**Kick-off: six-axis press tending arm**

Makers of large electric motors notch ring-shaped steel blanks one at a time. People still lift each blank off a stack and lay it in the die: slow, heavy work beside a moving press. We will sell a six-axis arm for this, complete with floor stand and gripper, to motor factories and the firms that equip them. Plan for 1,000 a year. It is a mid-priced machine: buyers compare prices, but a stopped press costs them more.

**Work**
- 20 kg at the tool face, gripper included, with the wrist centre 1,717 mm from the swing axis.
- Blanks 750 to 900 mm outside, bore up to 450 mm: 0.5 mm laminations of up to 2 kg, and end plates of up to 10 kg. They lie, travel and land flat.
- The stack sits on a mandrel up to 280 mm thick that stands up through it.
- Stack top and die are 800 to 1,200 mm above the floor.
- Swing at least 160° each way. A half-turn with a lamination takes 2 s at most; end plates may go slower.
- Repeatability ±0.1 mm.

**Safety**
- If power or air fails, neither arm nor blank may drop.
- A runaway swing at full speed must be stopped mechanically.
- The press interlock needs a contact worked directly by the swing.

**Site**
- Two shifts, oil mist and steel slivers. Cables last three years.
- Feet within 850 × 550 mm; 400 kg at most in all.
- Existing 200 V three-phase servo cabinet; shop air.
- Some buyers have their own plinth: four M16 on a 335 mm square. The tool face follows ISO 9409-1-40-4-M6.

We are a casting, machining and assembly shop. Our everyday mills travel 640 mm; anything longer waits for the one large machining centre.

The designer's answer:

**What a ring on a mandrel asks for**

The mandrel blocks the middle of the blank, so the gripper must reach round it and hold the blank beside the tool axis. I set that offset at 230 mm. The gripper comes to about 7 kg, which leaves 13 kg of payload. Held flat, that loads the wrist with 13 × 9.81 × 0.23 = 29 N m, and the gripper adds about 8.

The reach is 150 mm from swing axis to shoulder, 760 mm of lower arm, and √(140² + 795²) = 807 mm from elbow to wrist: 1,717 mm. The stand puts the shoulder 1,067 mm above the floor, within the working heights.

**Layout**

| Choice | Alternative | Why it loses |
|---|---|---|
| Lower arm on one side of the elbow | Fork round the elbow | A fork blocks the forearm. With one side, the forearm covers (103 mm from the middle) fold past the arm's inner face (165 mm) |
| Shoulder held by its reducer alone | Balancing spring | It adds a moving link to service, and on estimated masses the 1,078 N m reducer just suffices, which is still to be tested |
| Bend and twist motors in the forearm | Motors behind the elbow, nested shafts | The two motors weigh 3 kg and cost the elbow about 17 N m of 405; nested shafts add gear meshes and fill the cable way |
| Sliding stop pawl | Fixed lug with a crush tube each side | Lug, tube and pin take 70 mm each side at 199 mm radius, about 20°. That leaves just under 160° |
| Suction | Magnets | Magnets pull through a 0.5 mm sheet and lift several |

**Torque, axis by axis**

| Axis | Motor, ratio | Needed, N m | Rated / peak, N m |
|---|---|---|---|
| Swivel | 1.3 kW, 161 | 620 to make the half-turn in 2 s | 540 / 1,500 |
| Shoulder | 3 kW, 161 | 1,066 stretched (estimate) | 1,078 / 2,695 |
| Elbow | 1.3 kW, 121 | 366 stretched (estimate) | 405 / 1,029 |
| Roll | 300 W, 80 | 37, blank to one side | 52 / 137 |
| Bend | 300 W, 100 | 37 | 40 / 82 |
| Twist | 300 W, 50 | acceleration only, blank flat | 25 / 56 |

The swivel figure uses an estimated inertia of 196 kg m²; it is needed only while speeding up and braking. The three main axes have cycloidal reducers with their own bearings. The wrist axes have strain wave gears.

The forearm hangs on a 100 × 125 × 13 crossed roller bearing. Forearm and payload tilt it with up to about 250 N m, or 2 × 250 / 0.1125 = 4.4 kN, and their weight adds 0.4 kN, on a 52 kN static rating. A 0.5 mm steel disc joins reducer and forearm: it passes torque but is soft in tilt, so the reducer's bearing does not fight the large one.

One Ø5 dowel carries the bend torque into the wrist: 82 / 0.024 = 3.4 kN, 174 MPa in shear. On 8 mm of the wrist body's softer A356 it presses with 3,400 / (5 × 8) = 85 MPa; whether that hole stays tight as the load reverses has to be worked out.

**Iron below the elbow, aluminium above**

A kilogram at the elbow costs the shoulder 9.81 × 0.76 = 7.5 N m, and the shoulder has 12 to spare on estimated masses. So everything from the elbow outward is aluminium where it can be. Head and lower arm are ductile iron, for stiffness and for the shock of a crash. At 1,000 a year sand casting suits the large housings; they are drawn with draft and have stock on machined faces.

| Pieces | Material | Process | What it asks |
|---|---|---|---|
| Pedestal | S235 | sawn tube, laser-cut plate, welded | square cuts |
| Base | cast iron | sand cast, milled | one core |
| Turning head, lower arm | ductile iron | sand cast, milled | cored rooms, open seats |
| Elbow housing, forearm, wrist body, forearm covers | A356 | sand cast, milled | draft, even walls |
| Motor base, trunnion, twist housing, caps | 6061-T6 | turned | seats cut in one chucking |
| Hubs, flanges, small shafts | C45 | turned, drilled | stepped diameters |
| Input gears | 16MnCr5 | turned, hobbed, case-hardened | run-out for the hob |
| Drive disc | stainless 301 | laser-cut | flat |
| Gripper bars / plates | 6063-T6 / 5052 | sawn / laser-cut | one bar length |

The lower arm is about 1 m long, so it goes to the large machining centre. Both reducer seats are bored there in one set-up, which keeps shoulder and elbow parallel. The other large castings stay within 640 mm of travel.

**Stopping a runaway swing**

A Ø20 pin under the head pushes a pawl along a pocket in the base. At 23.5 mm from the middle the pawl meets an aluminium tube, 20 × 2.5, with the head at 181°. The tube should crumple at about 29 kN and take 950 J; the stretched arm at 170°/s brings ½ × 196 × 2.97² = 864 J. The pin sees 29,000 / 314 = 92 MPa in shear.

**Fork and cups**

Five equal 640 mm bars of 30 mm extrusion make the frame: three across, two along. The gap between the front two cross bars is 330 mm, so the mandrel passes. Ten 40 mm cups lie 280 to 310 mm from the blank's centre and cover a band from 520 to 660 mm diameter, inside every blank. They pull 10 × 42 = 420 N against 98 N for an end plate. Each has a valve that shuts if its cup is open. The suction valve is normally open and the ejector has a non-return valve, so suction goes on when power fails, and the vacuum is shut in when air fails; how long it then holds a plate depends on leakage, still to be measured.

**Wires through six joints**

The trunk rolls as a loop round the swivel reducer, rises past the swivel motor, and crosses shoulder and elbow as free loops of closed conduit. Four 5 mm cables for the wrist motors run through an 18 mm bore along the roll axis and simply twist. Valve and vacuum lines stay outside, where they can be changed quickly.

**Bought parts**

Motors with brakes and absolute encoders, reducers, bearings, seals, belts, mitre gears, connectors, valves, ejector and cups. The main input shafts turn at up to 4,560 rpm on a 35 mm seal track, 8.4 m/s, so those seals are FKM.

**Assembly and service**

1. Weld and paint the pedestal.
2. Join head, swivel reducer and base on the bench; set them on the pedestal.
3. Fit swivel motor, shoulder drive, lower arm, then the elbow with its roll drive.
4. Add forearm, bench-built wrist, and the belt motors on slotted plates.
5. Lay the harnesses, close the split glands and covers, fit gripper and limit switch.

Each main motor comes out with its input gear. A hand hole in the head's deck reaches the cable clips.

**Check against the brief**

The model does not yet have the changes named below: it still has the 20 × 2.5 crush tubes and the 1,078 N m shoulder reducer.

| Target | Verdict |
|---|---|
| 20 kg at 1,717 mm | To be tested: the shoulder has 1 % to spare on estimated masses, and a full 20 kg held outward at full stretch may use it up; if the mean over a work cycle passes 1,078 N m, the shoulder needs a larger reducer, with new seats in head and lower arm. Elbow (366 of 405 N m) and bend (37 of 40) also pass by under a tenth on estimates; both sums must be redone with weighed parts |
| Blanks and mandrel | Met: cup band 520 to 660 mm, between bore 450 and rim 750; opening 330 mm for a 280 mm mandrel |
| 800 to 1,200 mm height | Met; wrist reach is still 1,680 mm at the top |
| Swing 160° each way | Met: 180° |
| Half-turn in 2 s | About 1.45 s at peak torque; to be tested |
| ±0.1 mm | To be tested |
| Nothing drops | Brakes on all motors, vacuum held; the brakes' hold, leakage and the grip on an oiled plate when the brakes close at speed to be tested |
| Runaway stop | Motor off: 10 % energy margin on estimates, to be tested. Missed if the motor still pushes at its peak, which adds about 250 J. Before release, heavier tubes must take 864 + 250 = 1,114 J and, as the inertia is an estimate, a fifth more: 1,340 J in the same crush; their size and the load on pin, pawl and base have to be worked out |
| Interlock contact | Met: a dog on the head trips a switch. Its bracket is screwed to a rib on the base casting, as a buyer's own plinth has no mount for one that hangs from the stand. A plinth that reaches more than 235 mm from the swing axis under the switch needs a notch for its lead |
| Two shifts, oil and slivers; cables three years | To be tested; the life of reducers, bearings and belts at two shifts still needs a sum from the work cycle |
| Feet 850 × 550 mm | Met: 730 × 461 mm |
| 400 kg | Met on estimate: 350 kg |
| Plinth, tool face, 200 V, shop air | Plinth and tool face met: four 18 mm holes on a 335 mm square; four M6 on 40 mm with a 6 mm pin. Motors are 200 V and the air union takes 6 mm hose, but the work cycle's load on the cabinet's 2.8 kVA and the ejector's air demand must be worked out |
| Mid price | Not costed |

The weak spots come from my trade-offs; the first, third and last stay open:
- At the far ends of travel the shoulder and elbow conduits bend more tightly than is usual. Programs should keep to the middle of the range. Before release, either the conduit loops must be lengthened or the controller must limit both axes to the travel that the cables' bend radius allows.
- A tilted end plate hangs on a lever of up to 308 mm instead of 230 and takes the bend axis past 40 N m, so plates travel flat.
- At full reach and speed a 10 kg plate needs 10 × 2.97² × 1.95 = 172 N sideways. Oily cups may slip, so plates swing slower. How slowly they must swing, and how gently speed up and brake, has to be tested with oiled plates before release, power cuts at speed included, as the brakes then stop the arm and nothing softens them. The controller must hold the plates to both limits.
- After a crash the head must be lifted to renew the tube.
- Every lower arm depends on one machining centre. Whether it can make 1,000 a year has to be reckoned from its cycle time.

design.py (build123d, millimetres) builds the pieces and their assembly, and ends with product, the parts list, where each made piece names the folder of its shop programs. Part 1 of 5:

FILE: design.py
"""Six-axis press tending arm, 20 kg at 1,717 mm, on a welded pedestal, with a vacuum fork for laminations."""
import math
from collections import defaultdict, namedtuple
from functools import cache

from build123d import *


X, Y, Z = Vector(1, 0, 0), Vector(0, 1, 0), Vector(0, 0, 1)
ORIGIN = (0, 0, 0)

# ---- Axes. In every link x points to the rear, y to the lower arm's side, z up.
SHOULDER_X, SHOULDER_Z = -150, 505
ARM_LENGTH = 760
ROLL_Z = 140
WRIST_X = -795
FLANGE_Z = -105
POSE = {"swivel": 38, "shoulder": -6, "elbow": -43, "roll": 0, "bend": -53, "twist": -38}
TRAVEL = {"swivel": (-180, 180), "shoulder": (-110, 155), "elbow": (-165, 255), "roll": (-200, 200), "bend": (-140, 140), "twist": (-360, 360)}

# ---- Shop practice
DRAFT = 1
LEAD_IN = 0.5
EDGE_BREAK = 0.4  # on the open cut edges of pieces that are too large for the tumbler
FIT = 0.02  # off every pilot
WIDE_FIT = 0.08  # off those over 120 mm
PRESS = 0.01  # on every shaft under a bearing
BUSH_PRESS = 0.08  # on plastic bushes and pegs
G18 = 9.728  # pipe thread G1/8
PITCH = {3: 0.5, 4: 0.7, 5: 0.8, 6: 1, 8: 1.25, G18: 0.907, 10: 1.5, 12: 1.75, 16: 2}
GLAND_PITCH = 1.5
ORING_CORD, ORING_Z, GROOVE_W, GROOVE_DEPTH = 2.5, 8, 3.4, 2  # squeezed by 20 %
ORING_LEAD, ORING_RAMP = 2.5, 20  # length and angle of the lead-in of a bore that takes an O-ring
NIP = 0.1  # a cap presses its bearing's ring before it meets its own seat
CLEARANCE = {3: 3.4, 4: 4.5, 5: 5.5, 6: 6.6, 8: 9, 10: 11, 12: 13.5, 16: 18}
CAP_HEAD = {3: (5.5, 2.5), 4: (7, 3), 5: (8.5, 4), 6: (10, 5), 8: (13, 6), 10: (16, 8), 12: (18, 10), 16: (24, 14)}  # ISO 4762: head, key
# Cap screws are class 12.9. They (but for the earth screws), the set screws and the dowels are set with threadlocker, plugs and pipe threads with sealant;
# cast covers and the joints of the wrist's nose are closed with liquid gasket

Holes = namedtuple("Holes", "kind way points d depth through pitch", defaults=(False, 0))  # way: out of the face
Seat = namedtuple("Seat", "way centre steps cored sealed", defaults=(0, None))  # steps: (diameter, depth); cored: the hole as cast; sealed: the step with an O-ring
Slot = namedtuple("Slot", "way start end width depth")
Turned = namedtuple("Turned", "start outside inside", defaults=((),))  # steps: (diameter, z at which it ends)
M4_WASHER, TOOTHED_WASHER = (4.3, 9, 0.8), (4.3, 8, 0.5)


def plane(origin, way, across=None):
    across = across or (Y if abs(way.X) > 0.5 else X)
    return Plane(origin, x_dir=across - way * across.dot(way), z_dir=way)


def ring(centre, way, circle, count, start=0):
    """Points evenly spaced on a bolt circle."""
    return [tuple(plane(centre, way).from_local_coords(Vector(circle / 2, 0).rotate(Axis.Z, start + 360 * k / count))) for k in range(count)]


def radial(angle):
    return X.rotate(Axis.Z, angle)


def shifted(points, way):
    return [tuple(Vector(p) + way) for p in points]


def tapped(size, depth, way, points, through=False, pitch=0):
    return Holes("tap", way, points, size, depth, through, pitch or PITCH[size])


def clear(size, depth, way, points):
    return Holes("drill", way, points, CLEARANCE[size], depth, True)


def sunk(d, depth, way, points):
    return Holes("counterbore", way, points, d, depth)


def reamed(d, depth, way, points, through=False):
    return Holes("ream", way, points, d, depth, through)


def grooved(bore_d, play, start, end):
    """The steps of a pilot with its O-ring groove."""
    return [(bore_d - play, start + ORING_Z - GROOVE_W / 2), (bore_d - 2 * GROOVE_DEPTH, start + ORING_Z + GROOVE_W / 2), (bore_d - play, end)]


# ---- Two-stage cycloidal reducers; heights from the carrier's face
Cycloidal = namedtuple("Cycloidal", "carrier body flange case_z flange_z seat_z top motor_z circle screws size out_circle out_size planet pin_circle pin throw cam")
BIG = Cycloidal(182, 204, 244, 6, 24, 48, 73, 136, 224, 12, 10, 140, 12, 84, 184, 6, 1.5, 34)  # swivel and shoulder
SMALL = Cycloidal(140, 160, 190, 5, 19, 39, 56, 119, 175, 16, 8, 108, 10, 63, 142, 5, 1.2, 28)  # elbow
RING_PINS, SUN_TEETH, OUT_SCREWS = 40, 21, 12
MODULE, BACKLASH = 1, 0.08
PILOT_DEPTH = 4
DISC_T, PLANET_T = 8, 12
GREASE_WAY = 4  # grease goes in through the carrier, passes discs and planets, and comes out beside the motor

# ---- Strain wave gears; heights from the flange's lower face
Wave = namedtuple("Wave", "flange thick circle size body depth out_z length bore shaft out_d out_circle out_screws in_d in_circle")
ROLL_UNIT = Wave(115, 9, 102, 4, 90, 27.5, 21, 55.5, 29, 35, 76, 57, 12, 42, 35.5)  # size 25
BEND_UNIT = Wave(95, 8, 84, 3, 74, 25.5, 19, 51.5, 21, 26, 62, 46, 8, 34, 27.5)  # size 20
WAVE_SCREWS, INPUT_SCREWS, INPUT_END = 12, 6, 6
ROLL_RATIO, BEND_RATIO, TWIST_RATIO = 80, 100, 50
SPLINE_D, SPLINE_W, SPLINE_CIRCLE, SPLINE_TEETH_D = 70, 7.5, 62, 50.8  # cup set, size 20
CUP_DEPTH, CUP_BOSS, CUP_CIRCLE, CUP_SCREWS, CUP_PIN, GENERATOR_HUB = 21.3, 4, 24, 8, (3, 12), 4.7

# ---- Servo motors; lengths behind the flange's face
Motor = namedtuple("Motor", "side flange corner circle size pilot pilot_h stator brake length shaft shaft_l rotor")
LARGE = Motor(130, 12, 34, 145, 8, 110, 5, 135, 178, 226, 22, 35, 70)  # 3 kW
MEDIUM = Motor(130, 12, 34, 145, 8, 110, 5, 78, 111, 157, 22, 35, 70)  # 1.3 kW
LITTLE = Motor(60, 6, 15, 70, 4, 50, 3, 56, 82, 105, 12, 30, 30)  # 300 W
ENCODER_CAP = (100, 74)
CAP_SCREWS = {LARGE: [(4, 3), (-17, 22), (-1, 30)], MEDIUM: [(-34, -25), (-34, 25)]}
SOCKETS = {LARGE: ((104, 0, -112), (58, 0, -210)), MEDIUM: ((52, -12, -128), (52, 12, -146)), LITTLE: ((30, -11, -94), (30, 11, -94))}  # power, encoder
KEYS = {22: (6, 20, 21), 12: (4, 16, 18), 9: (3, 8, -46.5), 29: (3, 16, 101.5)}  # DIN 6885 A on each shaft: width, length, middle
MOTOR_SEAL = (35, 52, 7)
MOTOR_WALL, MOTOR_SEAL_DEPTH = 22, 17
MOTOR_STEPS = [(MEDIUM.pilot, 6), (MOTOR_SEAL[1], MOTOR_SEAL_DEPTH), (44, MOTOR_WALL + 1)]
SUN_FROM, SUN_TO, KEYWAY_RELIEF = 53, 62, (31, 34)  # the slotting tool runs out into a groove, the hob over a stepped hub
BONDED_SEAL = (6.7, 11, 1)  # keeps the grease out of the input gear's bore
INPUT_GEAR = Turned(8, [(MOTOR_SEAL[0], 36.5), (29, 39), (18, SUN_FROM), (MODULE * (SUN_TEETH + 2), SUN_TO)],
                    [(MEDIUM.shaft, KEYWAY_RELIEF[0]), (28, KEYWAY_RELIEF[1]), (MEDIUM.shaft, 35.5), (CLEARANCE[6], SUN_TO)])

# ---- T5 belts of the three wrist axes
BELT_W, BELT_PITCH, PULLEY_TEETH, PULLEY_D = 10, 5, 30, 46.9
PULLEY_HUB, PULLEY_RIM, PULLEY_FACE = 8, 1.5, 12
PULLEY_GROOVE = (3.2, 1.8, 1.9)  # mouth, root, depth
BELT_REACH = 24  # from a motor's face to the middle of its belt
PULLEY_REACH = BELT_REACH - PULLEY_HUB - PULLEY_RIM - PULLEY_FACE / 2
BELT_TEETH = {"roll": 51, "bend": 96, "twist": 150}
BELT_SPAN = {name: (teeth - PULLEY_TEETH) * BELT_PITCH / 2 for name, teeth in BELT_TEETH.items()}

# ---- Pedestal; z from the robot's base face
PEDESTAL_L, PEDESTAL_W, PEDESTAL_H, TOP_T, TOP_HOLE = 400, 440, 562, 22, 180
TUBE, TUBE_WALL, TUBE_R = 75, 3, 6
FOOT_L, FOOT_W, FOOT_T, ANCHOR_X = 140, 96, 12, 30
SKID_L, END_CAP_T, GUSSET, GUSSET_T = 550, 3, 70, 6
LEG_L = PEDESTAL_H - TOP_T - TUBE - FOOT_T
LEG_X, LEG_Y = (PEDESTAL_L - TUBE) / 2, (PEDESTAL_W - TUBE) / 2
SIDE_RAIL_L, CROSS_RAIL_L = PEDESTAL_L - 2 * TUBE, PEDESTAL_W - 2 * TUBE
RAIL_Z, SKID_Z = -TOP_T - TUBE / 2, FOOT_T + TUBE / 2 - PEDESTAL_H
SKID_FRONT, SKID_REAR = PEDESTAL_L / 2 - SKID_L, PEDESTAL_L / 2
ANGLE_W, ANGLE_H, ANGLE_T, ANGLE_L = 100, 50, 8, 90
RAIL_HOLES = [clear(6, TUBE_WALL, -Y, [(-65, -TUBE / 2, 0)])]
# The limit switch stands on a rib of the base, so that it also goes on a buyer's own plinth
BRACKET_T, BRACKET_BOLTS, BRACKET_SETTING = 5, [(68, 28), (68, 68)], 3  # its slots set the switch's height
BRACKET_Y, SWITCH_RIB = -221.5, (58, 78, 82)  # the rib's face; its sides and height
BRACKET_OUTLINE = [(-30, 14, 3), (78, 14, 3), (78, 82, 3), (20, 105, 3), (-30, 105, 3)]
SWITCH_AT = (-8, BRACKET_Y - BRACKET_T, 64)
SWITCH_BOLTS, SWITCH_EAR = [(15, -29), (15, 29)], 25
PLUNGER_AT, PLUNGER_STROKE, ROLLER_D, ROLLER_Z = (-17, 34), 6, 17, 68

# ---- Base
BASE_SIDE, BASE_CORNER_R, BASE_BOLTS, BASE_FOOT, WASHER_T = 375, 20, 335, 20, 3
BASE_R, BASE_TOP, LOOP_R, BASE_FLOOR = 187, 158, 174, 14
SWIVEL_Z = 112  # face of the reducer's carrier
POST_R, POST_WALL, CARRIER_WEB = 102, 17, 25
BOX_X, BOX_W, BOX_RIM_W, BOX_H, BOX_WALL, PLATE_T = 300, 222, 228, 132, 12, 4
PLATE_BOLTS = [(y, z) for y in (-103, 0, 103) for z in (7, BOX_H - 6.5)]
# Swivel stop: a pin under the head pushes the pawl along a pocket, against a tube that crumples at 29 kN and takes 950 J
STOP_PIN, STOP_R, STOP_Z = (20, 40), 199, 148
PAWL_X, PAWL_Z, PAWL_T, PAWL_L, PAWL_H, PAWL_FINGER, PAWL_SLIDE = 201, 126, 25, 28, 33, 20, 23.5
BUFFER_D, BUFFER_WALL, BUFFER_L, BUFFER_SCREW = 20, 2.5, 50, 7
POCKET_W, POCKET_Y, POCKET_RELIEF = PAWL_T + 1, PAWL_L / 2 + PAWL_SLIDE + BUFFER_L, 10
STOP_LUG, STOP_LUG_Z, STOP_FLOOR = [(184, -106, 6), (224, -106, 6), (224, 106, 6), (184, 106, 6), (165, 40, 6), (165, -40, 6)], 156, 12
STOP_POCKET = [Slot(Z, (PAWL_X - BUFFER_D / 2, y, STOP_LUG_Z), (PAWL_X + BUFFER_D / 2, y, STOP_LUG_Z), POCKET_RELIEF, STOP_LUG_Z - PAWL_Z)
               for y in (POCKET_RELIEF / 2 - POCKET_Y, POCKET_Y - POCKET_RELIEF / 2)]  # its ends, flat for the tubes
SKIRT_CIRCLE, SWIVEL_ZERO = 400, 30  # at zero a 6 mm pin drops through the head's skirt into the base, at this angle
BATTERY_X, BATTERY_DEPTH, BATTERY_W, BATTERY_H, BATTERY_WALL, BATTERY_EAR = 274, 38, 176, 82, 5, 8
BATTERY_Z, BATTERY_FOOT_STOCK = BOX_H + 2, 3
BATTERY_BOLTS = [(286, y, BATTERY_Z) for y in (-97, 97)]
BATTERY_WAY = (290, -10, BATTERY_Z)
BASE_CLIP, BASE_CLIP_Z = (138, 50), 17  # radius and angle of its screw
BASE_CORNERS = [(x * BASE_BOLTS / 2, y * BASE_BOLTS / 2, 0) for x in (-1, 1) for y in (-1, 1)]
BASE_SEATS = {"carrier": Seat(Z, (0, 0, SWIVEL_Z + PILOT_DEPTH), [(BIG.carrier, PILOT_DEPTH)], 90)}
BASE_HOLES = {
    "feet": clear(16, BASE_FOOT, -Z, BASE_CORNERS),
    "washer faces": sunk(32, 1, Z, shifted(BASE_CORNERS, Z * BASE_FOOT)),
    "carrier": clear(BIG.out_size, CARRIER_WEB, Z, ring((0, 0, SWIVEL_Z), Z, BIG.out_circle, OUT_SCREWS)),
    "head faces": sunk(22, 1, -Z, ring((0, 0, SWIVEL_Z - CARRIER_WEB - 1), Z, BIG.out_circle, OUT_SCREWS)),
    "clamping holes": Holes("drill", -Z, ring((0, 0, SWIVEL_Z - CARRIER_WEB - 1), Z, 106, 4, 15), 6, CARRIER_WEB + 10, True),
    "floor clamping holes": Holes("drill", -Z, ring(ORIGIN, Z, 250, 4, 15), 8, BASE_FLOOR, True),
    "buffers": tapped(4, 8, Z, [(PAWL_X, s * (POCKET_Y - BUFFER_SCREW), PAWL_Z) for s in (-1, 1)]),
    "zero": reamed(6, 7, Z, ring((0, 0, BOX_H), Z, SKIRT_CIRCLE, 1, SWIVEL_ZERO)),
    "battery box": tapped(5, 9, Z, BATTERY_BOLTS),
    "battery wires": Holes("drill", Z, [BATTERY_WAY], 14, BOX_WALL + 2, True),
    "clip": tapped(6, 10, Z, ring((0, 0, BASE_CLIP_Z), Z, 2 * BASE_CLIP[0], 1, BASE_CLIP[1])),
    "plate": tapped(5, 11, X, [(BOX_X, y, z) for y, z in PLATE_BOLTS]),
    "switch bracket": tapped(6, 12, -Y, [(x, BRACKET_Y, z) for x, z in BRACKET_BOLTS])}
HEAVY_Y, HEAVY_Z, HEAVY_CUTOUT, HEAVY_BOLTS, HEAVY_H = (16, 72), 67, (35, 60), (32, 83), 28  # heavy-duty connectors, size 10 B
HOOD_EXIT, HOOD_SLANT, HOOD_GLAND, INSERT_BACK = (0, -8, 50), 28, 46, 8
FITTING_H, FITTING_BACK, LUG_T = 16, 20, 1
USER_INLET, AIR_INLET, SPARE_INLET, EARTH_STUDS = (-72, 38), (-32, 38), (-62, 98), [(-20, 100), (-38, 100)]
LID_T = 2
LID_BOLTS = [(y * (BATTERY_W / 2 - 6), BATTERY_H / 2 + z * (BATTERY_H / 2 - 7)) for y in (-1, 1) for z in (-1, 1)]
BOARD_L, BOARD_W, BOARD_T, BOARD_BOLTS, BOARD_AT = 76, 52, 1.6, (66, 42), (10, -32, 42)
PACK_AT, PACK_SIZE = (BATTERY_WALL, 48, 36), (32, 52, 17)
BATTERY_HOLES = {
    "ears": clear(5, BATTERY_EAR + 1, -Z, shifted(BATTERY_BOLTS, Vector(-BATTERY_X, 0, -BATTERY_Z))),
    "ear faces": sunk(10, 1, Z, shifted(BATTERY_BOLTS, Vector(-BATTERY_X, 0, BATTERY_EAR - BATTERY_Z))),
    "wires": Holes("drill", -Z, shifted([BATTERY_WAY], Vector(-BATTERY_X, 0, -BATTERY_Z)), 14, BATTERY_WALL + 2, True),
    "lid": tapped(4, 9, X, [(BATTERY_DEPTH, y, z) for y, z in LID_BOLTS]),
    "board": tapped(3, 6, X, [(BOARD_AT[0], BOARD_AT[1] + y * BOARD_BOLTS[0] / 2, BOARD_AT[2] + z * BOARD_BOLTS[1] / 2) for y in (-1, 1) for z in (-1, 1)])}

# ---- Turning head; z from the base face
SKIRT_R, SKIRT_Z, DRUM_R, DECK_Z, DECK_T = 210, SWIVEL_Z + BIG.seat_z, 191, 245, 16
SWIVEL_MOTOR_Z = SWIVEL_Z + BIG.motor_z
CHEEK_Y, CHEEK_T, CHEEK_FOOT, CHEEK_TOP = 150, 32, 222, 365
EYE_SEAT_X, EYE_SEAT_W, EYE_SEAT_DEPTH, EYE_SEAT_R = (59, 100), 35, 2, 6  # a milled flat under each eye bolt
EYES = [(75, s * 133, CHEEK_TOP - EYE_SEAT_DEPTH) for s in (-1, 1)]
SHOULDER_R, SHOULDER_SEAT_R, SHOULDER_MOTOR_Y = 131, 128, 42
SHOULDER_Y = SHOULDER_MOTOR_Y + BIG.motor_z  # face of the reducer's carrier
SHOULDER_SEAT_Y = SHOULDER_Y - BIG.seat_z
RING_LUGS = [(SHOULDER_X + s * 84, SHOULDER_Z + 104) for s in (-1, 1)]
DOG_Z, DOG_T, DOG_W, DOG_R, DOG_TIP_Z, DOG_BOLTS = 188, 4, 44, 261, 137, [(-214, y) for y in (-13, 13)]
DOG_LUG = (-222, -180, -DOG_W / 2, DOG_W / 2, 5)
DECK_GLAND = (123, -86, SWIVEL_MOTOR_Z)
HEAD_CLIP, DECK_CLIP = (138, 0, 172), (-14, 94, 265)
DECK_HOLE, DECK_COVER_T, DECK_COVER_LAP, DECK_BOLTS = (126, 173, -48, 48), 2, (7, 14), [(149, y, DECK_Z) for y in (-55, 55)]  # hand hole over the cable loop
SKIRT_HOLES, SKIRT_PAD = (-150, -120, -90, 60, 90, 120, 150), -52  # angles
GREASE_R = 75
MOTOR_BASE_D, MOTOR_BASE_T, DECK_BORE, CEILING_Z = 194, 10, 166, DECK_Z - DECK_T
MOTOR_BASE = Turned(CEILING_Z - MOTOR_BASE_T, [(MOTOR_BASE_D - WIDE_FIT, CEILING_Z), *grooved(DECK_BORE, 0.2, CEILING_Z, SWIVEL_MOTOR_Z)],
                    [(44, SWIVEL_MOTOR_Z - MOTOR_SEAL_DEPTH), (MOTOR_SEAL[1], SWIVEL_MOTOR_Z - 6), (MEDIUM.pilot, SWIVEL_MOTOR_Z)])
MOTOR_BASE_BOLTS = ring((0, 0, CEILING_Z), Z, 180, 8, 22.5)
MOTOR_BASE_HOLES = {
    "flange": clear(6, MOTOR_BASE_T, Z, MOTOR_BASE_BOLTS),
    "motor": tapped(8, 15, Z, ring((0, 0, SWIVEL_MOTOR_Z), Z, MEDIUM.circle, 4, 45)),
    "grease": tapped(6, 12, Z, [(GREASE_R, 0, SWIVEL_MOTOR_Z)]),
    "grease way": Holes("drill", Z, [(GREASE_R, 0, SWIVEL_MOTOR_Z)], GREASE_WAY, SWIVEL_MOTOR_Z - MOTOR_BASE.start, True)}
HOOD_RECESS, HOOD_RECESS_Y = [(-205, 378, 5), (-132, 378, 5), (-184, 424, 12), (-205, 410, 8)], -36
SHIPPING_PAD = (-100, 36, 244, 356, 12)
SHOULDER_GREASE = [(SHOULDER_X - GREASE_R, SHOULDER_MOTOR_Y, SHOULDER_Z), (SHOULDER_X, SHOULDER_MOTOR_Y, SHOULDER_Z + GREASE_R)]
HEAD_SEATS = {
    "swivel case": Seat(-Z, (0, 0, SKIRT_Z), [(BIG.body, 28)], BIG.body - 6, sealed=0),
    "motor base": Seat(-Z, (0, 0, MOTOR_BASE.start), [(MOTOR_BASE_D, MOTOR_BASE_T), (DECK_BORE, MOTOR_BASE_T + DECK_T + 1)], 160, sealed=1),
    "shoulder case": Seat(Y, (SHOULDER_X, SHOULDER_SEAT_Y, SHOULDER_Z), [(BIG.body, 28)], BIG.body - 6, sealed=0),
    "shoulder motor": Seat(-Y, (SHOULDER_X, SHOULDER_MOTOR_Y, SHOULDER_Z), MOTOR_STEPS, 36)}
HEAD_HOLES = {
    "swivel case": tapped(BIG.size, 20, -Z, ring((0, 0, SKIRT_Z), Z, BIG.circle, BIG.screws)),
    "stop": reamed(STOP_PIN[0], DOG_Z - SKIRT_Z, -Z, [(-STOP_R, 0, SKIRT_Z)]),
    "skirt": clear(5, 23, -Z, [p for a in SKIRT_HOLES for p in ring((0, 0, SKIRT_Z), Z, SKIRT_CIRCLE, 1, a)]),  # for further dogs
    "zero": reamed(6, 23, -Z, ring((0, 0, SKIRT_Z), Z, SKIRT_CIRCLE, 1, SWIVEL_ZERO), True),
    "loop clip": tapped(6, HEAD_CLIP[2] - SKIRT_Z, -Z, [(*HEAD_CLIP[:2], SKIRT_Z)], True),
    "deck cover": tapped(5, 9, Z, DECK_BOLTS),
    "motor base": tapped(6, 10, -Z, MOTOR_BASE_BOLTS),
    "gland": tapped(36, SWIVEL_MOTOR_Z - CEILING_Z, -Z, [(*DECK_GLAND[:2], CEILING_Z)], True, GLAND_PITCH),
    "deck clip": tapped(6, 10, Z, [DECK_CLIP]),
    "eyes": tapped(12, 24, Z, EYES),
    "dog": tapped(6, 11, Z, [(x, y, DOG_Z) for x, y in DOG_BOLTS]),
    "shoulder case": tapped(BIG.size, 20, Y, ring((SHOULDER_X, SHOULDER_SEAT_Y, SHOULDER_Z), Y, BIG.circle, BIG.screws)),
    "shoulder motor": tapped(8, 15, -Y, ring((SHOULDER_X, SHOULDER_MOTOR_Y, SHOULDER_Z), Y, LARGE.circle, 4, 45)),
    "shoulder grease": tapped(6, MOTOR_WALL, -Y, SHOULDER_GREASE, True),
    "lugs": tapped(8, 14, -Y, [(x, 64, z) for x, z in RING_LUGS]),
    "shipping pad": tapped(10, 18, -Y, [(x, -CHEEK_Y - 2, z) for x in (-82, 18) for z in (260, 340)])}

# ---- Lower arm; from the shoulder axis
ARM_FRONT, ARM_REAR, ARM_IN, ARM_OUT, ARM_PARTING, ARM_WALL = -101, 40, 165, 255, 173, 8
ARM_MID = (ARM_FRONT + ARM_REAR) / 2
LOW_HUB_R, LOW_HUB_Y, TOP_HUB_R, TOP_HUB_Y = 133, (142, 216), 105, (104, 184)
ELBOW_Y, TOP_WEB = 139, 22  # face of the reducer's carrier
ARM_PAD_Z, ARM_COVER_TOP, ARM_COVER_W, ARM_COVER_T = (146, 574), 496, 120, 3
ARM_PAD = (ARM_MID - ARM_COVER_W / 2, ARM_MID + ARM_COVER_W / 2, *ARM_PAD_Z, 10)
ARM_COVER_BOLTS = [(ARM_MID + s * 51, z) for s in (-1, 1) for z in (165, 269, 373, 477)]
ARM_GLAND, ARM_EARTH = (ARM_MID, ARM_OUT, 525), (ARM_MID - 24, 180, 425)
ARM_POSTS = [(ARM_MID + 23, 220, 174), (ARM_MID + 18, 180, 385)]  # for the clips
HAND_HOLES, HAND_HOLE_W = ((150, 290), (350, 482)), 80
CORE_SLOTS = [(-27, 253), (-27, 451)]
ARM_BOSSES, ARM_BOSS_H, ARM_LUGS_Y = [(-82, 200), (21, 218), (-83, 503), (20, 490)], 20, (152, 116)
RIB_TILT = 16  # the holes in the sloping rib stand within 6 degrees of square to it
ARM_SEATS = {
    "shoulder": Seat(-Y, (0, SHOULDER_Y - PILOT_DEPTH, 0), [(BIG.carrier, PILOT_DEPTH)], 118),
    "elbow": Seat(-Y, (0, ELBOW_Y - PILOT_DEPTH, ARM_LENGTH), [(SMALL.carrier, PILOT_DEPTH)], 88)}
ARM_HOLES = {
    "shoulder": clear(BIG.out_size, CARRIER_WEB, -Y, ring((0, SHOULDER_Y, 0), Y, BIG.out_circle, OUT_SCREWS)),
    "elbow": clear(SMALL.out_size, TOP_WEB, -Y, ring((0, ELBOW_Y, ARM_LENGTH), Y, SMALL.out_circle, OUT_SCREWS)),
    "lower clamping holes": Holes("drill", -Y, ring((0, SHOULDER_Y + 6, 0), Y, 104, 4, 15), 6, CARRIER_WEB - 5, True),
    "upper clamping holes": Holes("drill", -Y, ring((0, ELBOW_Y + 6, ARM_LENGTH), Y, 74, 4, 15), 6, TOP_WEB - 5, True),
    "fixture faces": sunk(26, 1, -Y, [(x, ARM_IN, z) for x, z in ARM_BOSSES]),
    "fixtures": tapped(10, 12, -Y, [(x, ARM_IN + 1, z) for x, z in ARM_BOSSES]),
    "accessories": tapped(10, ARM_WALL, -Y, [(-8, ARM_IN, z) for z in (286, 419)], True),
    "zero marks": tapped(5, 7, -Y, [(x, ARM_IN - 4, z) for x, z in ((-69, 452), (-69, 468), (-85, 243), (-85, 270), (26, 243), (26, 270))]),
    "shoulder faces": sunk(22, 1, Y, ring((0, SHOULDER_Y + CARRIER_WEB + 1, 0), Y, BIG.out_circle, OUT_SCREWS)),
    "elbow faces": sunk(20, 1, Y, ring((0, ELBOW_Y + TOP_WEB + 1, ARM_LENGTH), Y, SMALL.out_circle, OUT_SCREWS)),
    "lower lug": tapped(6, 10, -Y, [(x, ARM_LUGS_Y[0], 169) for x in (-36, -16, 4)]),
    "upper lug": tapped(6, 10, -Y, [(x, ARM_LUGS_Y[1], 631) for x in (-22, -6)]),
    "rib": tapped(5, 9, -Y.rotate(Axis.X, RIB_TILT), [(-29, 163 - 9 * k, 532 + 24 * k) for k in range(3)]),
    "posts": tapped(6, 10, Y, ARM_POSTS),
    "earth": tapped(4, 8, Y, [ARM_EARTH]),
    "gland": tapped(32, ARM_WALL + 2, Y, [ARM_GLAND], True, GLAND_PITCH),
    "cover": tapped(5, ARM_WALL + 2, Y, [(x, ARM_OUT, z) for x, z in ARM_COVER_BOLTS], True)}

# ---- Elbow housing; from the elbow axis
BARREL_R, BARREL_BORE_R, BARREL_Y, BARREL_COVER_T = 102, 91, -92, 3
ELBOW_SEAT_Y, ELBOW_MOTOR_Y = ELBOW_Y - SMALL.seat_z, ELBOW_Y - SMALL.motor_z
NOSE_X, NOSE_R, ELBOW_WALL = -203, 73, 8
NOSE_ROWS = [*((x, -NOSE_R, NOSE_R, NOSE_R, NOSE_R - 2) for x in (-240, -200)),
             (-150, -73, 77, 71, 60), (-100, -76, 84, 69, 48), (-50, -79, 89, 68, 38), (0, -79, 90, 67, 36)]  # x, y from, y to, half height, corner
REAR_FROM, REAR_X, REAR_Y, REAR_Z = -10, 95, 91, (72, 210)
REAR_COVER_H, REAR_COVER_WALL, REAR_COVER_EAR = 20, 4, 7
REAR_BOLTS = [(y, z) for y in (-78, 78) for z in (REAR_Z[0] + 13, REAR_Z[1] - 13)]
ROLL_X, ROLL_WALL, ROLL_ROOM = -161.5, 16, 116
FOREARM_BEARING, FOREARM_BEARING_X, ROLL_SEAL = (100, 125, 13), -205, (110, 125, 10)
NOSE_CAP_X, NOSE_CIRCLE, NOSE_SCREWS = -218, 136, 16
BULKHEAD_X, ROLL_PLATE_T, ROLL_PLATE_Z = -8, 10, 39
ROLL_MOTOR_Y = BELT_SPAN["roll"]
PLATE_SEAT = (-33, 84, ROLL_Z - 40, ROLL_Z + 40)
BEARING_PLATE_BOLTS = [(y, s * z) for y, z in ((-24, 27), (4, 33.5)) for s in (-1, 1)]
BEARING_PLATE_PINS, ROLL_PLATE_SLOTS = [(-10, z) for z in (-33, 33)], [(y, z) for y in (-17, 17) for z in (-35, 35)]
ROLL_BEARING, ROLL_FLOAT = (25, 37, 7), 0.5  # its outer ring slides in the plate
BLISTER_AT, BLISTER_R, BLISTER_H = (-68, 117), 18, 36
CLIP_POST, CLIP_POST_H = (-25, 14), 60
VALVE_Z, VALVE_PLATE_T, VALVE_PLATE_X, VALVE_PLATE_Y = 228, 6, (-195, -58), (-66, 56)
VALVE_POSTS = [(x, y) for x in (-165, -95) for y in (6, 42)]
VALVE_AT, VALVE_SIZE, VALVE_BOLTS = (-156, -36, VALVE_Z + VALVE_PLATE_T), (88, 56, 32), [(-28, 0), (28, 0)]
NOSE_GLAND, GLAND_WELL = (-98, 40, 172), 56  # sunk, so that the conduit can bend where it passes the lower arm
USER_OUTLET, AIR_OUTLET, LEAD_GLAND = (72, BARREL_Y, 176), (44, BARREL_Y, 176), (50, BARREL_Y, 108)
NOSE_CLIPS, NOSE_BOSS = [(-113, -80, 164), (-191, -80, 122)], (-164, -73, 117)
ELBOW_SEATS = {
    "case": Seat(Y, (0, ELBOW_SEAT_Y, 0), [(SMALL.body, 19)], SMALL.body - 4, sealed=0),
    "motor": Seat(-Y, (0, ELBOW_MOTOR_Y, 0), MOTOR_STEPS, 36),
    "roll": Seat(-X, (NOSE_X, 0, ROLL_Z), [(FOREARM_BEARING[1], FOREARM_BEARING_X + FOREARM_BEARING[2] - NOSE_X), (ROLL_ROOM, ROLL_X - NOSE_X), (ROLL_UNIT.body, ROLL_X + ROLL_WALL + 1 - NOSE_X)], 84)}
ELBOW_HOLES = {
    "case": tapped(SMALL.size, 18, Y, ring((0, ELBOW_SEAT_Y, 0), Y, SMALL.circle, SMALL.screws)),
    "gland face": sunk(46, 3, Y, shifted([NOSE_GLAND], Y * 3)),
    "conduit": tapped(32, ELBOW_WALL + 2, Y, [NOSE_GLAND], True, GLAND_PITCH),
    "motor": tapped(8, MOTOR_WALL + 6, -Y, ring((0, ELBOW_MOTOR_Y, 0), Y, MEDIUM.circle, 4, 45), True),  # through, for clamping; blanking screws close them
    "barrel cover": tapped(4, 9, -Y, ring((0, BARREL_Y, 0), Y, 191, 6)),
    "user socket": tapped(16, ELBOW_WALL + 2, -Y, [USER_OUTLET], True, GLAND_PITCH),
    "air outlet": tapped(16, ELBOW_WALL + 2, -Y, [AIR_OUTLET], True, GLAND_PITCH),
    "lead gland": tapped(25, ELBOW_WALL + 2, -Y, [LEAD_GLAND], True, GLAND_PITCH),
    "clips": tapped(5, 8, -Y, NOSE_CLIPS),
    "roll": tapped(ROLL_UNIT.size, 10, -X, ring((ROLL_X, 0, ROLL_Z), X, ROLL_UNIT.circle, WAVE_SCREWS)),
    "nose cap": tapped(4, 12, -X, ring((NOSE_X, 0, ROLL_Z), X, NOSE_CIRCLE, NOSE_SCREWS, 180 / NOSE_SCREWS)),
    "roll plate": tapped(4, 12, X, [(BULKHEAD_X, ROLL_MOTOR_Y + y, ROLL_Z + z) for y, z in ROLL_PLATE_SLOTS]),
    "bearing plate": tapped(5, 12, X, [(BULKHEAD_X, y, ROLL_Z + z) for y, z in BEARING_PLATE_BOLTS]),
    "bearing plate pins": reamed(5, 8, X, [(BULKHEAD_X, y, ROLL_Z + z) for y, z in BEARING_PLATE_PINS]),
    "clamping holes": Holes("drill", X, [(BULKHEAD_X, y, ROLL_Z + s * z) for y, z in ((13, 33), (-30, 17)) for s in (-1, 1)], 5.5, 16, True),
    "rear cover": tapped(5, 12, X, [(REAR_X, y, z) for y, z in REAR_BOLTS]),
    "grease face": sunk(12, 2, X, [(BARREL_R + 3, 56, 0)]),
    "grease": tapped(6, 28, X, [(BARREL_R + 1, 56, 0)], True),
    "valve plate": tapped(6, 12, Z, [(x, y, VALVE_Z) for x, y in VALVE_POSTS])}
REAR_COVER_HOLES = [sunk(12, REAR_COVER_H - REAR_COVER_EAR, X, [(REAR_COVER_H, y, z) for y, z in REAR_BOLTS]), clear(5, REAR_COVER_EAR, X, [(REAR_COVER_EAR, y, z) for y, z in REAR_BOLTS])]

# ---- Roll drive
ROLL_IN_X, ROLL_OUT_X = ROLL_X + ROLL_UNIT.depth + INPUT_END, ROLL_X - ROLL_UNIT.out_z
ROLL_BELT_X, ROLL_SHAFT_D = BULKHEAD_X + ROLL_PLATE_T - BELT_REACH, 29
ROLL_SHAFT_L = BULKHEAD_X - ROLL_FLOAT + ROLL_BEARING[2] - ROLL_IN_X
ROLL_SHAFT = Turned(-3, [(47, 5), (ROLL_SHAFT_D - FIT, ROLL_SHAFT_L - ROLL_BEARING[2]), (ROLL_BEARING[0] + PRESS, ROLL_SHAFT_L)], [(ROLL_UNIT.in_d, 0), (22, ROLL_SHAFT_L)])
ROLL_SHAFT_HOLES = [clear(3, 5, -Z, ring(ORIGIN, Z, ROLL_UNIT.in_circle, INPUT_SCREWS))]
ROLL_TEETH_Z, ROLL_PULLEY_HUB = [ROLL_BELT_X - ROLL_IN_X + s * PULLEY_FACE / 2 for s in (-1, 1)], (39, 8)
ROLL_PULLEY = Turned(ROLL_TEETH_Z[0] - ROLL_PULLEY_HUB[1], [(ROLL_PULLEY_HUB[0], ROLL_TEETH_Z[0]), (PULLEY_D, ROLL_TEETH_Z[1])], [(ROLL_SHAFT_D, ROLL_TEETH_Z[1])])
ROLL_PULLEY_HOLES = [tapped(4, 5.5, X, [(ROLL_PULLEY_HUB[0] / 2, 0, ROLL_TEETH_Z[0] - ROLL_PULLEY_HUB[1] / 2)], True)]
GUIDE_D, GUIDE_WALL, GUIDE_L, GUIDE_X = 20, 1, 387, -380
BUSH_WALL, BUSH_L, BUSH_SEAT = 1, 6, 8.5  # one bush keeps the tube off the spinning shaft, one guards its edge
BEARING_PLATE_OUTLINE = [(-21, 10 - ROLL_PLATE_Z, 10), (6, 6 - ROLL_PLATE_Z, 6), (0, 0, 22), (6, ROLL_PLATE_Z - 6, 6), (-21, ROLL_PLATE_Z - 10, 10)]
BEARING_PLATE_SEAT = Seat(-Z, ORIGIN, [(ROLL_BEARING[1], ROLL_BEARING[2]), (32, BUSH_SEAT), (GUIDE_D + 2 * BUSH_WALL, ROLL_PLATE_T + 2)])
BEARING_PLATE_HOLES = {
    "screw holes": clear(5, ROLL_PLATE_T, -Z, [(*p, 0) for p in BEARING_PLATE_BOLTS]),
    "dowel": reamed(5, ROLL_PLATE_T, -Z, [(*BEARING_PLATE_PINS[0], 0)], True),
    "clip post": tapped(5, ROLL_PLATE_T, -Z, [(*CLIP_POST, 0)], True)}
DOWEL_SLOT = [Slot(-Z, (y, z - 1, 0), (y, z + 1, 0), 5, ROLL_PLATE_T + 0.5) for y, z in BEARING_PLATE_PINS[1:]]  # takes the second dowel, and points at the first
ROLL_PLATE_OUTLINE = [(-27, 3 - ROLL_PLATE_Z, 3), (20, 10 - ROLL_PLATE_Z, 10), (20, ROLL_PLATE_Z - 10, 10), (-27, ROLL_PLATE_Z - 3, 3), (-27, 18, 3), (-ROLL_MOTOR_Y, 0, -25), (-27, -18, 3)]
ROLL_PLATE_SEAT = Seat(-Z, ORIGIN, [(LITTLE.pilot, ROLL_PLATE_T + 1)])
ROLL_PLATE_HOLES = {"motor screws": tapped(LITTLE.size, ROLL_PLATE_T, -Z, ring(ORIGIN, Z, LITTLE.circle, 4, 45), True)}
TENSION_SLOTS = [Slot(-Z, (y - 1, z, 0), (y + 2.5, z, 0), CLEARANCE[4], ROLL_PLATE_T + 0.5) for y, z in ROLL_PLATE_SLOTS]

# ---- Forearm bearing; z forward from its front face. It takes all of the forearm's weight and tilt: the reducer drives it through a thin disc
ROLL_HUB_BORE, ROLL_HUB_CIRCLE, DISC_CIRCLE, HUB_SCREWS, DRIVE_DISC_T, DISC_RING_T = 74, 87, 102, 8, 0.5, 3
ROLL_HUB_Z = FOREARM_BEARING_X - ROLL_OUT_X + DRIVE_DISC_T
ROLL_HUB = Turned(ROLL_HUB_Z, [(ROLL_SEAL[0], -FOREARM_BEARING[2]), (FOREARM_BEARING[0] + PRESS, -NIP)], [(93, ROLL_HUB_Z + 6), (ROLL_HUB_BORE, -NIP)])
ROLL_HUB_HOLES = {
    "flange screws": tapped(6, 10, Z, ring((0, 0, -NIP), Z, ROLL_HUB_CIRCLE, HUB_SCREWS)),
    "disc screws": tapped(4, 6, -Z, ring((0, 0, ROLL_HUB_Z), Z, DISC_CIRCLE, HUB_SCREWS, 22.5))}
NOSE_CAP_T, NOSE_CAP_SINK = FOREARM_BEARING_X - NOSE_CAP_X, 5
NOSE_CAP = Turned(FOREARM_BEARING_X - NOSE_X + NIP, [(2 * NOSE_R, NOSE_CAP_T)], [(FOREARM_BEARING[1], 0), (ROLL_ROOM, NOSE_CAP_T - ROLL_SEAL[2]), (ROLL_SEAL[1], NOSE_CAP_T)])
NOSE_CAP_BOLTS = ring((0, 0, NOSE_CAP_T), Z, NOSE_CIRCLE, NOSE_SCREWS, 180 / NOSE_SCREWS)
NOSE_CAP_HOLES = {"screw holes": clear(4, NOSE_CAP_T - NOSE_CAP.start, Z, NOSE_CAP_BOLTS), "screw heads": sunk(7.5, NOSE_CAP_SINK, Z, NOSE_CAP_BOLTS)}
COLLAR_X, COLLAR_D, COLLAR_T, COLLAR_CIRCLE, COLLAR_SCREWS, COLLAR_PILOT, COLLAR_PIN = -232, 130, 12, 118, 8, 74, (6, 12)
COLLAR_Z, ROLL_RIM_D, ROLL_PILOT, ROLL_GRIP = FOREARM_BEARING_X - COLLAR_X, 142, 4, 8
ROLL_FLANGE = Turned(-ROLL_PILOT, [(ROLL_HUB_BORE - 3 * FIT, 0), (ROLL_SEAL[0], NOSE_CAP_T + 1), (ROLL_RIM_D, COLLAR_Z - 4), (COLLAR_D, COLLAR_Z), (COLLAR_PILOT - FIT, COLLAR_Z + ROLL_PILOT)],
                     [(GUIDE_D + 0.1, 3), (68, COLLAR_Z + ROLL_PILOT)])
ROLL_FLANGE_HOLES = {
    "hub screws": clear(6, COLLAR_Z, Z, ring((0, 0, COLLAR_Z), Z, ROLL_HUB_CIRCLE, HUB_SCREWS)),
    "screw heads": sunk(11, COLLAR_Z - ROLL_GRIP, Z, ring((0, 0, COLLAR_Z), Z, ROLL_HUB_CIRCLE, HUB_SCREWS)),
    "forearm screws": tapped(6, COLLAR_Z - NOSE_CAP_T - 1, Z, ring((0, 0, COLLAR_Z), Z, COLLAR_CIRCLE, COLLAR_SCREWS, 22.5), True),
    "forearm dowel": reamed(COLLAR_PIN[0], COLLAR_PIN[1] / 2, Z, ring((0, 0, COLLAR_Z), Z, COLLAR_CIRCLE, 1))}
ROLL_ZERO = [Slot(Z, (-NOSE_R - 5, 0, top), (-ROLL_RIM_D / 2 - 0.5, 0, top), 6, depth) for top, depth in ((NOSE_CAP_T, 8), (COLLAR_Z - 4, 9.5))]  # at zero one key lies in cap and flange

# ---- Forearm; from the roll axis above the elbow
NECK_R, FOREARM_R, FOREARM_FROM, FOREARM_Y, DECK_Y = 52, 57, -441, 84, 66
NECK_ROWS = [(-240, -52, 52, 52, 50.5), (-280, -52, 52, 52, 50.5), (-320, -57, 57, 53, 47), (-360, -67, 67, 54, 38), (-400, -75, 75, 55, 29), (-440, -78, 78, 55, 24)]
FORK_X, FORK_Y, BAY_X, BAY_Z, WINDOW_Z, RIM_R = -683, 43, (-668, -445), 46, 33, 49
BEND_MOTOR_X, TWIST_MOTOR_X = WRIST_X + BELT_SPAN["bend"], WRIST_X + BELT_SPAN["twist"]
MOTOR_PLATE, MOTOR_PLATE_T, MOTOR_PLATE_SLOTS = (72, 90), 4, (44, 78)
BEND_OUT_Y = -38
BEND_Y = BEND_OUT_Y - BEND_UNIT.out_z
BEND_SEAT_Y = BEND_Y + BEND_UNIT.thick
BEND_IN_Y = BEND_Y - BEND_UNIT.depth - INPUT_END
TRUNNION_D, TRUNNION_FLANGE, TRUNNION_CIRCLE, TRUNNION_Y = 66, 88, 77, 71
SHIM_T = 0.5  # chosen from 0.3 to 0.7 to set the mitre gears' backlash
COVER_H, COVER_RIM, COVER_WALL = 19, 4, 4
COVER_X = (FOREARM_FROM + WRIST_X) / 2
COVER_BOLTS = [(x, z) for x in (-177, -88.5, 0, 88.5, 177) for z in (-52.5, 52.5)]
CLIP_FLAT, COLLAR_RELIEF = 16, 10
KEY_Y, KEY_Z = ring(ORIGIN, X, COLLAR_CIRCLE, 1, 67.5)[0][1:]  # a straight key reaches the upper and lower collar screws along grooves
KEY_GROOVE_X, KEY_GROOVE_W, KEY_GROOVE_R = (-286, -405), 10, 31.5
KEY_GROOVE_Z = KEY_Z - KEY_GROOVE_W / 2 + KEY_GROOVE_R
BEND_ZERO_R, BEND_ZERO_Y = 62, 53  # at zero a 4 mm pin goes through an ear of the fork into the twist housing
FOREARM_CLIPS = [(x, -50, FOREARM_R - 1.5) for x in (-470, -590, -710)]
FOREARM_SEATS = {
    "collar": Seat(X, (COLLAR_X, 0, 0), [(COLLAR_PILOT, 5)], 68),
    "bend": Seat(-Y, (WRIST_X, 2 - DECK_Y, 0), [(BEND_UNIT.flange + 1, BEND_SEAT_Y + DECK_Y - 2), (BEND_UNIT.body, DECK_Y - FORK_Y)], 68),
    "trunnion": Seat(Y, (WRIST_X, DECK_Y, 0), [(TRUNNION_D, DECK_Y - FORK_Y + 1)], 60)}
FOREARM_HOLES = {
    "collar": clear(6, COLLAR_T, X, ring((COLLAR_X, 0, 0), X, COLLAR_CIRCLE, COLLAR_SCREWS, 22.5)),
    "dowel": reamed(COLLAR_PIN[0], COLLAR_PIN[1] / 2 + 1, X, ring((COLLAR_X, 0, 0), X, COLLAR_CIRCLE, 1)),
    "zero": reamed(4, BEND_ZERO_Y - FORK_Y, Y, [(WRIST_X - BEND_ZERO_R, BEND_ZERO_Y, 0)], True),
    "bend": tapped(BEND_UNIT.size, -BEND_SEAT_Y - FORK_Y, -Y, ring((WRIST_X, BEND_SEAT_Y, 0), Y, BEND_UNIT.circle, WAVE_SCREWS), True),
    "trunnion": tapped(4, 10, Y, ring((WRIST_X, DECK_Y, 0), Y, TRUNNION_CIRCLE, 6)),
    "clips": tapped(5, FOREARM_CLIPS[0][2] - BAY_Z, Z, FOREARM_CLIPS[:2], True),
    "fork clip": tapped(5, 10, Z, FOREARM_CLIPS[2:]),
    **{f"{name} plate": tapped(4, 10, s * Y, [(x + u * MOTOR_PLATE_SLOTS[0] / 2, s * DECK_Y, v * MOTOR_PLATE_SLOTS[1] / 2) for u in (-1, 1) for v in (-1, 1)], True)
       for name, x, s in (("bend", BEND_MOTOR_X, -1), ("twist", TWIST_MOTOR_X, 1))},
    **{f"{name} cover": tapped(3, 7, s * Y, [(COVER_X + x, s * FOREARM_Y, z) for x, z in COVER_BOLTS]) for name, s in (("bend", -1), ("twist", 1))}}
COVER_HOLES = [clear(3, COVER_RIM, -Z, [(x, z, 0) for x, z in COVER_BOLTS]), sunk(6.5, COVER_H - COVER_RIM + 1, Z, [(x, z, COVER_H) for x, z in COVER_BOLTS])]

# ---- Wrist; from the wrist centre, the flange looks down
WRIST_R, WRIST_Y, WRIST_FOOT, NOSE_D = 42, 41, -47.5, 80
WRIST_BEARING, SHAFT_BEARING, TWIST_BEARING, FLANGE_BEARING, FLANGE_SEAL = (50, 65, 7), (12, 28, 8), (12, 28, 12), (30, 55, 10), (38, 50, 7)
TWIST_BEARING_Z, SPLINE_Z, FLANGE_BEARING_Z, CAP_Z = -36, -52.7, -87, -95.5
CUP_Z = SPLINE_Z - CUP_DEPTH
MITRE_MODULE, MITRE_TEETH, MITRE_BORE, MITRE_BACK, MITRE_PIN, MITRE_PIN_D = 1.25, 18, 8, 22, 18, 3
RETAINER_D, RETAINER_BORE, RETAINER_T, RETAINER_CIRCLE = 50, 24, 2, 42
WRIST_BOLTS = [p for p in ring((0, BEND_OUT_Y, 0), Y, BEND_UNIT.out_circle, BEND_UNIT.out_screws, 22.5) if p[2] > -15]  # the twist shaft takes the place of two
WRIST_GRIP, WRIST_PIN_CIRCLE, SPLINE_START = 34, 48, 15
WRIST_PIN = ring((0, BEND_OUT_Y, 0), Y, WRIST_PIN_CIRCLE, 1, 45)[0]  # the bend unit's spigot centres the wrist, and one dowel carries the torque
SPIGOT_ROOM = 0.03  # the recess is F7, so that spigot and dowel go in together
WRIST_SEATS = {
    "bend": Seat(-Y, (0, -WRIST_Y, 0), [(BEND_UNIT.body + 2, 1.5), (BEND_UNIT.out_d + SPIGOT_ROOM, WRIST_Y + BEND_OUT_Y)]),
    "bearing": Seat(Y, (0, WRIST_Y, 0), [(WRIST_BEARING[1], WRIST_BEARING[2] + 1), (60, 13), (32, 55)], 26),  # the outer ring floats
    "twist": Seat(-Z, (0, 0, WRIST_FOOT), [(SPLINE_D, SPLINE_Z + SPLINE_W - WRIST_FOOT), (52, TWIST_BEARING_Z - WRIST_FOOT), (TWIST_BEARING[1], 23.5), (25, 40)], 19)}
WRIST_HOLES = {
    "bend": clear(4, WRIST_GRIP, -Y, WRIST_BOLTS),
    "dowel": reamed(5, 8, -Y, [WRIST_PIN]),
    "heads": sunk(9.5, 35, Y, shifted(WRIST_BOLTS, Y * (WRIST_GRIP + 35))),
    "gear grease face": sunk(10, 2, X, [(WRIST_R, -8, 0)]),
    "gear grease": tapped(6, 8, X, [(WRIST_R - 2, -8, 0)]),
    "gear grease way": Holes("drill", X, [(WRIST_R - 2, -8, 0)], GREASE_WAY, 25, True),
    "cup grease face": sunk(10, 2, X, [(NOSE_D / 2, 0, -40)]),
    "cup grease": tapped(6, 13, X, [(NOSE_D / 2 - 2, 0, -40)], True),
    "exhaust": tapped(6, 10, -X, [(-WRIST_R, 22, 0)]),
    "exhaust way": Holes("drill", -X, [(-WRIST_R, 22, 0)], GREASE_WAY, 27, True),
    "spline": tapped(3, 7.5, -Z, ring((0, 0, SPLINE_Z + SPLINE_W), Z, SPLINE_CIRCLE, WAVE_SCREWS, SPLINE_START)),
    "retainer": tapped(3, 7, -Z, ring((0, 0, TWIST_BEARING_Z), Z, RETAINER_CIRCLE, 4, 45))}
BEND_PULLEY_WEB = 4.5
BEND_PULLEY = Turned(-5, [(PULLEY_D, 7.5)], [(BEND_UNIT.in_d, 0), (16, BEND_PULLEY_WEB), (35, 7.5)])
BEND_PULLEY_HOLES = [clear(3, BEND_PULLEY_WEB, Z, ring((0, 0, BEND_PULLEY_WEB), Z, BEND_UNIT.in_circle, INPUT_SCREWS))]
CROSS_BEARINGS_Y = (35, TRUNNION_Y - SHAFT_BEARING[2])

TRUNNION = Turned(33, [(WRIST_BEARING[0] + PRESS, WRIST_Y), (55, WRIST_Y + 3), (TRUNNION_D - FIT, DECK_Y + SHIM_T), (TRUNNION_FLANGE, TRUNNION_Y)],
                  [(24, CROSS_BEARINGS_Y[0]), (SHAFT_BEARING[1], TRUNNION_Y)])
TRUNNION_HOLES = [clear(4, TRUNNION_Y - DECK_Y, Z, ring((0, 0, TRUNNION_Y), Z, TRUNNION_CIRCLE, 6)), tapped(3, 7, Z, ring((0, 0, TRUNNION_Y), Z, RETAINER_CIRCLE, 4, 45))]
CROSS_SHAFT = Turned(11, [(MITRE_BORE - FIT, MITRE_BACK), (11, CROSS_BEARINGS_Y[0]), (12 + PRESS, CROSS_BEARINGS_Y[0] + SHAFT_BEARING[2]), (15, CROSS_BEARINGS_Y[1]),
                          (12 + PRESS, TRUNNION_Y), (12 - FIT, DECK_Y + LITTLE.shaft_l)])
TWIST_SPACER = Turned(SPLINE_Z + SPLINE_W + GENERATOR_HUB, [(16, TWIST_BEARING_Z)], [(12.1, TWIST_BEARING_Z)])
SHAFT_SETBACK = 0.5  # of the twist shaft's end and shoulder: its end screw clamps wave generator, spacer and inner ring against the collar
TWIST_SHAFT = Turned(SPLINE_Z + SHAFT_SETBACK, [(9 - FIT, TWIST_SPACER.start + SHAFT_SETBACK), (12 + PRESS, TWIST_BEARING_Z + TWIST_BEARING[2]), (15, -MITRE_BACK), (MITRE_BORE - FIT, -11)])
TWIST_SHAFT_HOLES = [tapped(3, 6, -Z, [(0, 0, TWIST_SHAFT.start)])]
END_WASHER = (3.2, 12, 1)
BEARING_TOP_Z = FLANGE_BEARING_Z + FLANGE_BEARING[2]
CLAMP_RING_T = 2
TWIST_HOUSING = Turned(FLANGE_BEARING_Z + NIP, [(NOSE_D, WRIST_FOOT - 0.3)], [(FLANGE_BEARING[1], BEARING_TOP_Z), (48, CUP_Z - 1), (53, SPLINE_Z), (SPLINE_D, WRIST_FOOT - 0.3)])
TWIST_HOUSING_HOLES = {
    "screws": clear(3, SPLINE_Z - TWIST_HOUSING.start, -Z, ring((0, 0, TWIST_HOUSING.start), Z, SPLINE_CIRCLE, WAVE_SCREWS, SPLINE_START)),
    "exhaust": tapped(6, 14, radial(-60), ring((0, 0, -71), Z, NOSE_D, 1, -60), True),
    "zero": Holes("drill", Y, [(0, NOSE_D / 2, -BEND_ZERO_R)], 4, 6)}
TWIST_CAP = Turned(CAP_Z, [(NOSE_D, FLANGE_BEARING_Z)], [(FLANGE_SEAL[1], CAP_Z + FLANGE_SEAL[2]), (46, FLANGE_BEARING_Z)])
CAP_SINK = 5.5
TWIST_CAP_BOLTS = ring((0, 0, CAP_Z), Z, SPLINE_CIRCLE, WAVE_SCREWS, SPLINE_START)
TWIST_CAP_HOLES = [clear(3, FLANGE_BEARING_Z - CAP_Z, -Z, TWIST_CAP_BOLTS), sunk(6.5, CAP_SINK, -Z, TWIST_CAP_BOLTS)]
HUB_RING = Turned(BEARING_TOP_Z, [(FLANGE_SEAL[0], CUP_Z - 1), (32, CUP_Z)], [(16, CUP_Z)])
CUP_PINS = ring((0, 0, CUP_Z), Z, CUP_CIRCLE, 4, 22.5)  # four dowels carry the twist torque
HUB_RING_HOLES = [clear(3, CUP_Z - BEARING_TOP_Z, Z, ring((0, 0, CUP_Z), Z, CUP_CIRCLE, CUP_SCREWS)), reamed(CUP_PIN[0], CUP_Z - BEARING_TOP_Z, Z, CUP_PINS, True)]
FLANGE_STEP_Z, CUP_PIN_Z = BEARING_TOP_Z - NIP, CUP_Z + CUP_BOSS - CUP_PIN[1] - 0.5
FLANGE_D, FLANGE_T, FLANGE_BORE, FLANGE_CIRCLE, FLANGE_PIN = 50, 9, 25, 40, 6  # ISO 9409-1-40-4-M6
TOOL_FLANGE = Turned(FLANGE_Z, [(FLANGE_D, FLANGE_Z + FLANGE_T), (33, FLANGE_Z + FLANGE_T + 2.5), (FLANGE_SEAL[0], FLANGE_BEARING_Z), (FLANGE_BEARING[0] + PRESS, FLANGE_STEP_Z), (16 - FIT, CUP_Z + 3)],
                     [(FLANGE_BORE, FLANGE_Z + 6), (0, CUP_Z + 3)])  # the taps run out into its neck
TOOL_BOLTS = ring((0, 0, FLANGE_Z), Z, FLANGE_CIRCLE, 4, 45)
TOOL_PIN = (FLANGE_CIRCLE / 2, 0, FLANGE_Z)
TOOL_FLANGE_HOLES = [tapped(6, FLANGE_T, -Z, TOOL_BOLTS, True), reamed(FLANGE_PIN, 6, -Z, [TOOL_PIN]), tapped(3, 7, Z, ring((0, 0, FLANGE_STEP_Z), Z, CUP_CIRCLE, CUP_SCREWS)),
                     reamed(CUP_PIN[0], FLANGE_STEP_Z - CUP_PIN_Z, Z, shifted(CUP_PINS, Z * (FLANGE_STEP_Z - CUP_Z)))]
TWIST_ZERO = [Slot(-Z, (-NOSE_D / 2 - 3, 0, CAP_Z), (-30, 0, CAP_Z), 4, 2), Slot(-Z, (-FLANGE_D / 2 - 3, 0, FLANGE_Z), (0.5 - FLANGE_D / 2, 0, FLANGE_Z), 4, FLANGE_T + 0.5)]  # at zero one key lies in cap and flange

# ---- Gripper; from the wrist centre
FRAME_Z, HUB_PLATE_T, STRAP_T = -152, 8, 4
PROFILE, PROFILE_L, SLOT, SLOT_LIP, PROFILE_BORE = 30, 640, 8.2, 2.2, 6.8  # 30 x 30 extrusion, slot 8
BEAMS_X = (120, -50, -410)  # the hub plate carries the first two, which hold the tines in bending; the stack's mandrel passes between the last two
BLANK_X = (BEAMS_X[1] + BEAMS_X[2]) / 2  # a blank of 13 kg here and the gripper put 37 N m on the wrist
TINE_X, TINE_Y = BEAMS_X[0] + PROFILE / 2, (PROFILE_L + PROFILE) / 2  # their rear ends
ADAPTER = Turned(FRAME_Z + HUB_PLATE_T, [(68, FLANGE_Z), (FLANGE_BORE - FIT, FLANGE_Z + 4)])
ADAPTER_GRIP = 12
ADAPTER_BOLTS = [(x, y, ADAPTER.start) for x in (-6, 6) for y in (-27, 27)]
ADAPTER_HOLES = [clear(6, ADAPTER_GRIP, Z, TOOL_BOLTS), reamed(FLANGE_PIN, 7, Z, [TOOL_PIN]), tapped(6, 14, -Z, ADAPTER_BOLTS),
                 sunk(11, FLANGE_Z - ADAPTER_GRIP - ADAPTER.start, -Z, shifted(TOOL_BOLTS, Z * (ADAPTER.start - FLANGE_Z)))]
HUB_PLATE_Y, HUB_WINDOWS = 112, [(-28, 98, 52, 90), (56, 98, -34, 34)]
HUB_PLATE_BOLTS = [(x, y) for x in BEAMS_X[:2] for y in (-95, 0, 95)]
CORNER_OUTLINE = [(-75, -14, 3), (14, -14, 3), (14, 75, 3), (-14, 75, 3), (-75, 14, 3)]
CORNER_BOLTS = [(-60, 0), (-8, 0), (0, 32), (0, 62)]
CUP_D, CUP_H, CUP_ARM, HOLDER_H, TEE_H, TEE_REACH = 40, 19, 42, 24, 14, 18
CUP_PITCH, BEAM_CUP_Y = 100, 170
FLOW_VALVE_Z, FLOW_VALVE_L = 11, 6  # in each holder
HOLDER = Turned(0, [(18, HOLDER_H)])
HUB_CLIP = (126, -54)
EJECTOR_AT, EJECTOR_SIZE, EJECTOR_BOLTS = (12, -75, FRAME_Z + HUB_PLATE_T), (64, 60, 30), [(-20, -22), (20, 22)]

# ---- Harness fittings: the bundle that each takes
CLIP_BAND, CLIP_W, CLIP_REACH = 2, 14, 8  # reach: from the bundle's side to the screw
TRUNK_CLIP, CONDUIT_CLIP, ARM_CLIP, LINE_CLIP, POST_CLIP = 24, 30, 20, 12, 13
GLANDS = {"Deck": (36, 24, 35, 42, 20), "Conduit": (32, 21, 30, 38, 16), "Lead": (25, 8.5, 8.5, 29, 14)}  # thread, bore, socket, across flats, height
GLAND_NECK = 4
CABLE_D = 5  # six-core robot cables
PLUG_EXITS = {"swivel": Y, "shoulder": Y, "elbow": -Y}  # the way each angled plug points, on its motor
USER_NETS = [("+24V", "brown"), ("SENSOR_0V", "blue"), ("VACUUM", "black"), ("SUCK_OFF", "white"), ("VALVE_0V", "grey"), ("BLOW", "pink")]

BASE = Pos(0, 0, PEDESTAL_H)
HEAD = BASE * Rot(0, 0, POSE["swivel"])
ARM = HEAD * Pos(SHOULDER_X, 0, SHOULDER_Z) * Rot(0, -POSE["shoulder"], 0)
ELBOW = ARM * Pos(0, 0, ARM_LENGTH) * Rot(0, POSE["elbow"], 0)
FOREARM = ELBOW * Pos(0, 0, ROLL_Z) * Rot(POSE["roll"], 0, 0)
WRIST = FOREARM * Pos(WRIST_X, 0, 0) * Rot(0, 90 + POSE["bend"], 0)
TOOL = WRIST * Rot(0, 0, POSE["twist"])


# ================= Sketches and features =================
SKETCH_PLANE = {"X": lambda v: Plane.YZ.offset(v), "Y": lambda v: Plane.XZ.offset(-v), "Z": lambda v: Plane.XY.offset(v)}


def corners(points):
    """The corner circles (x, y, r) of an anticlockwise polygon of (x, y, corner radius); r is negative at a hollow corner."""
    circles = []
    for a, b, c in zip(points[-1:] + points[:-1], points, points[1:] + points[:1]):
        here, r = Vector(b[:2]), b[2] if len(b) > 2 else 0
        u, v = (Vector(a[:2]) - here).normalized(), (Vector(c[:2]) - here).normalized()
        centre = here + (u + v) * (r / abs(u.cross(v).Z)) if r else here
        circles.append((centre.X, centre.Y, math.copysign(r, -u.cross(v).Z)))
    return circles
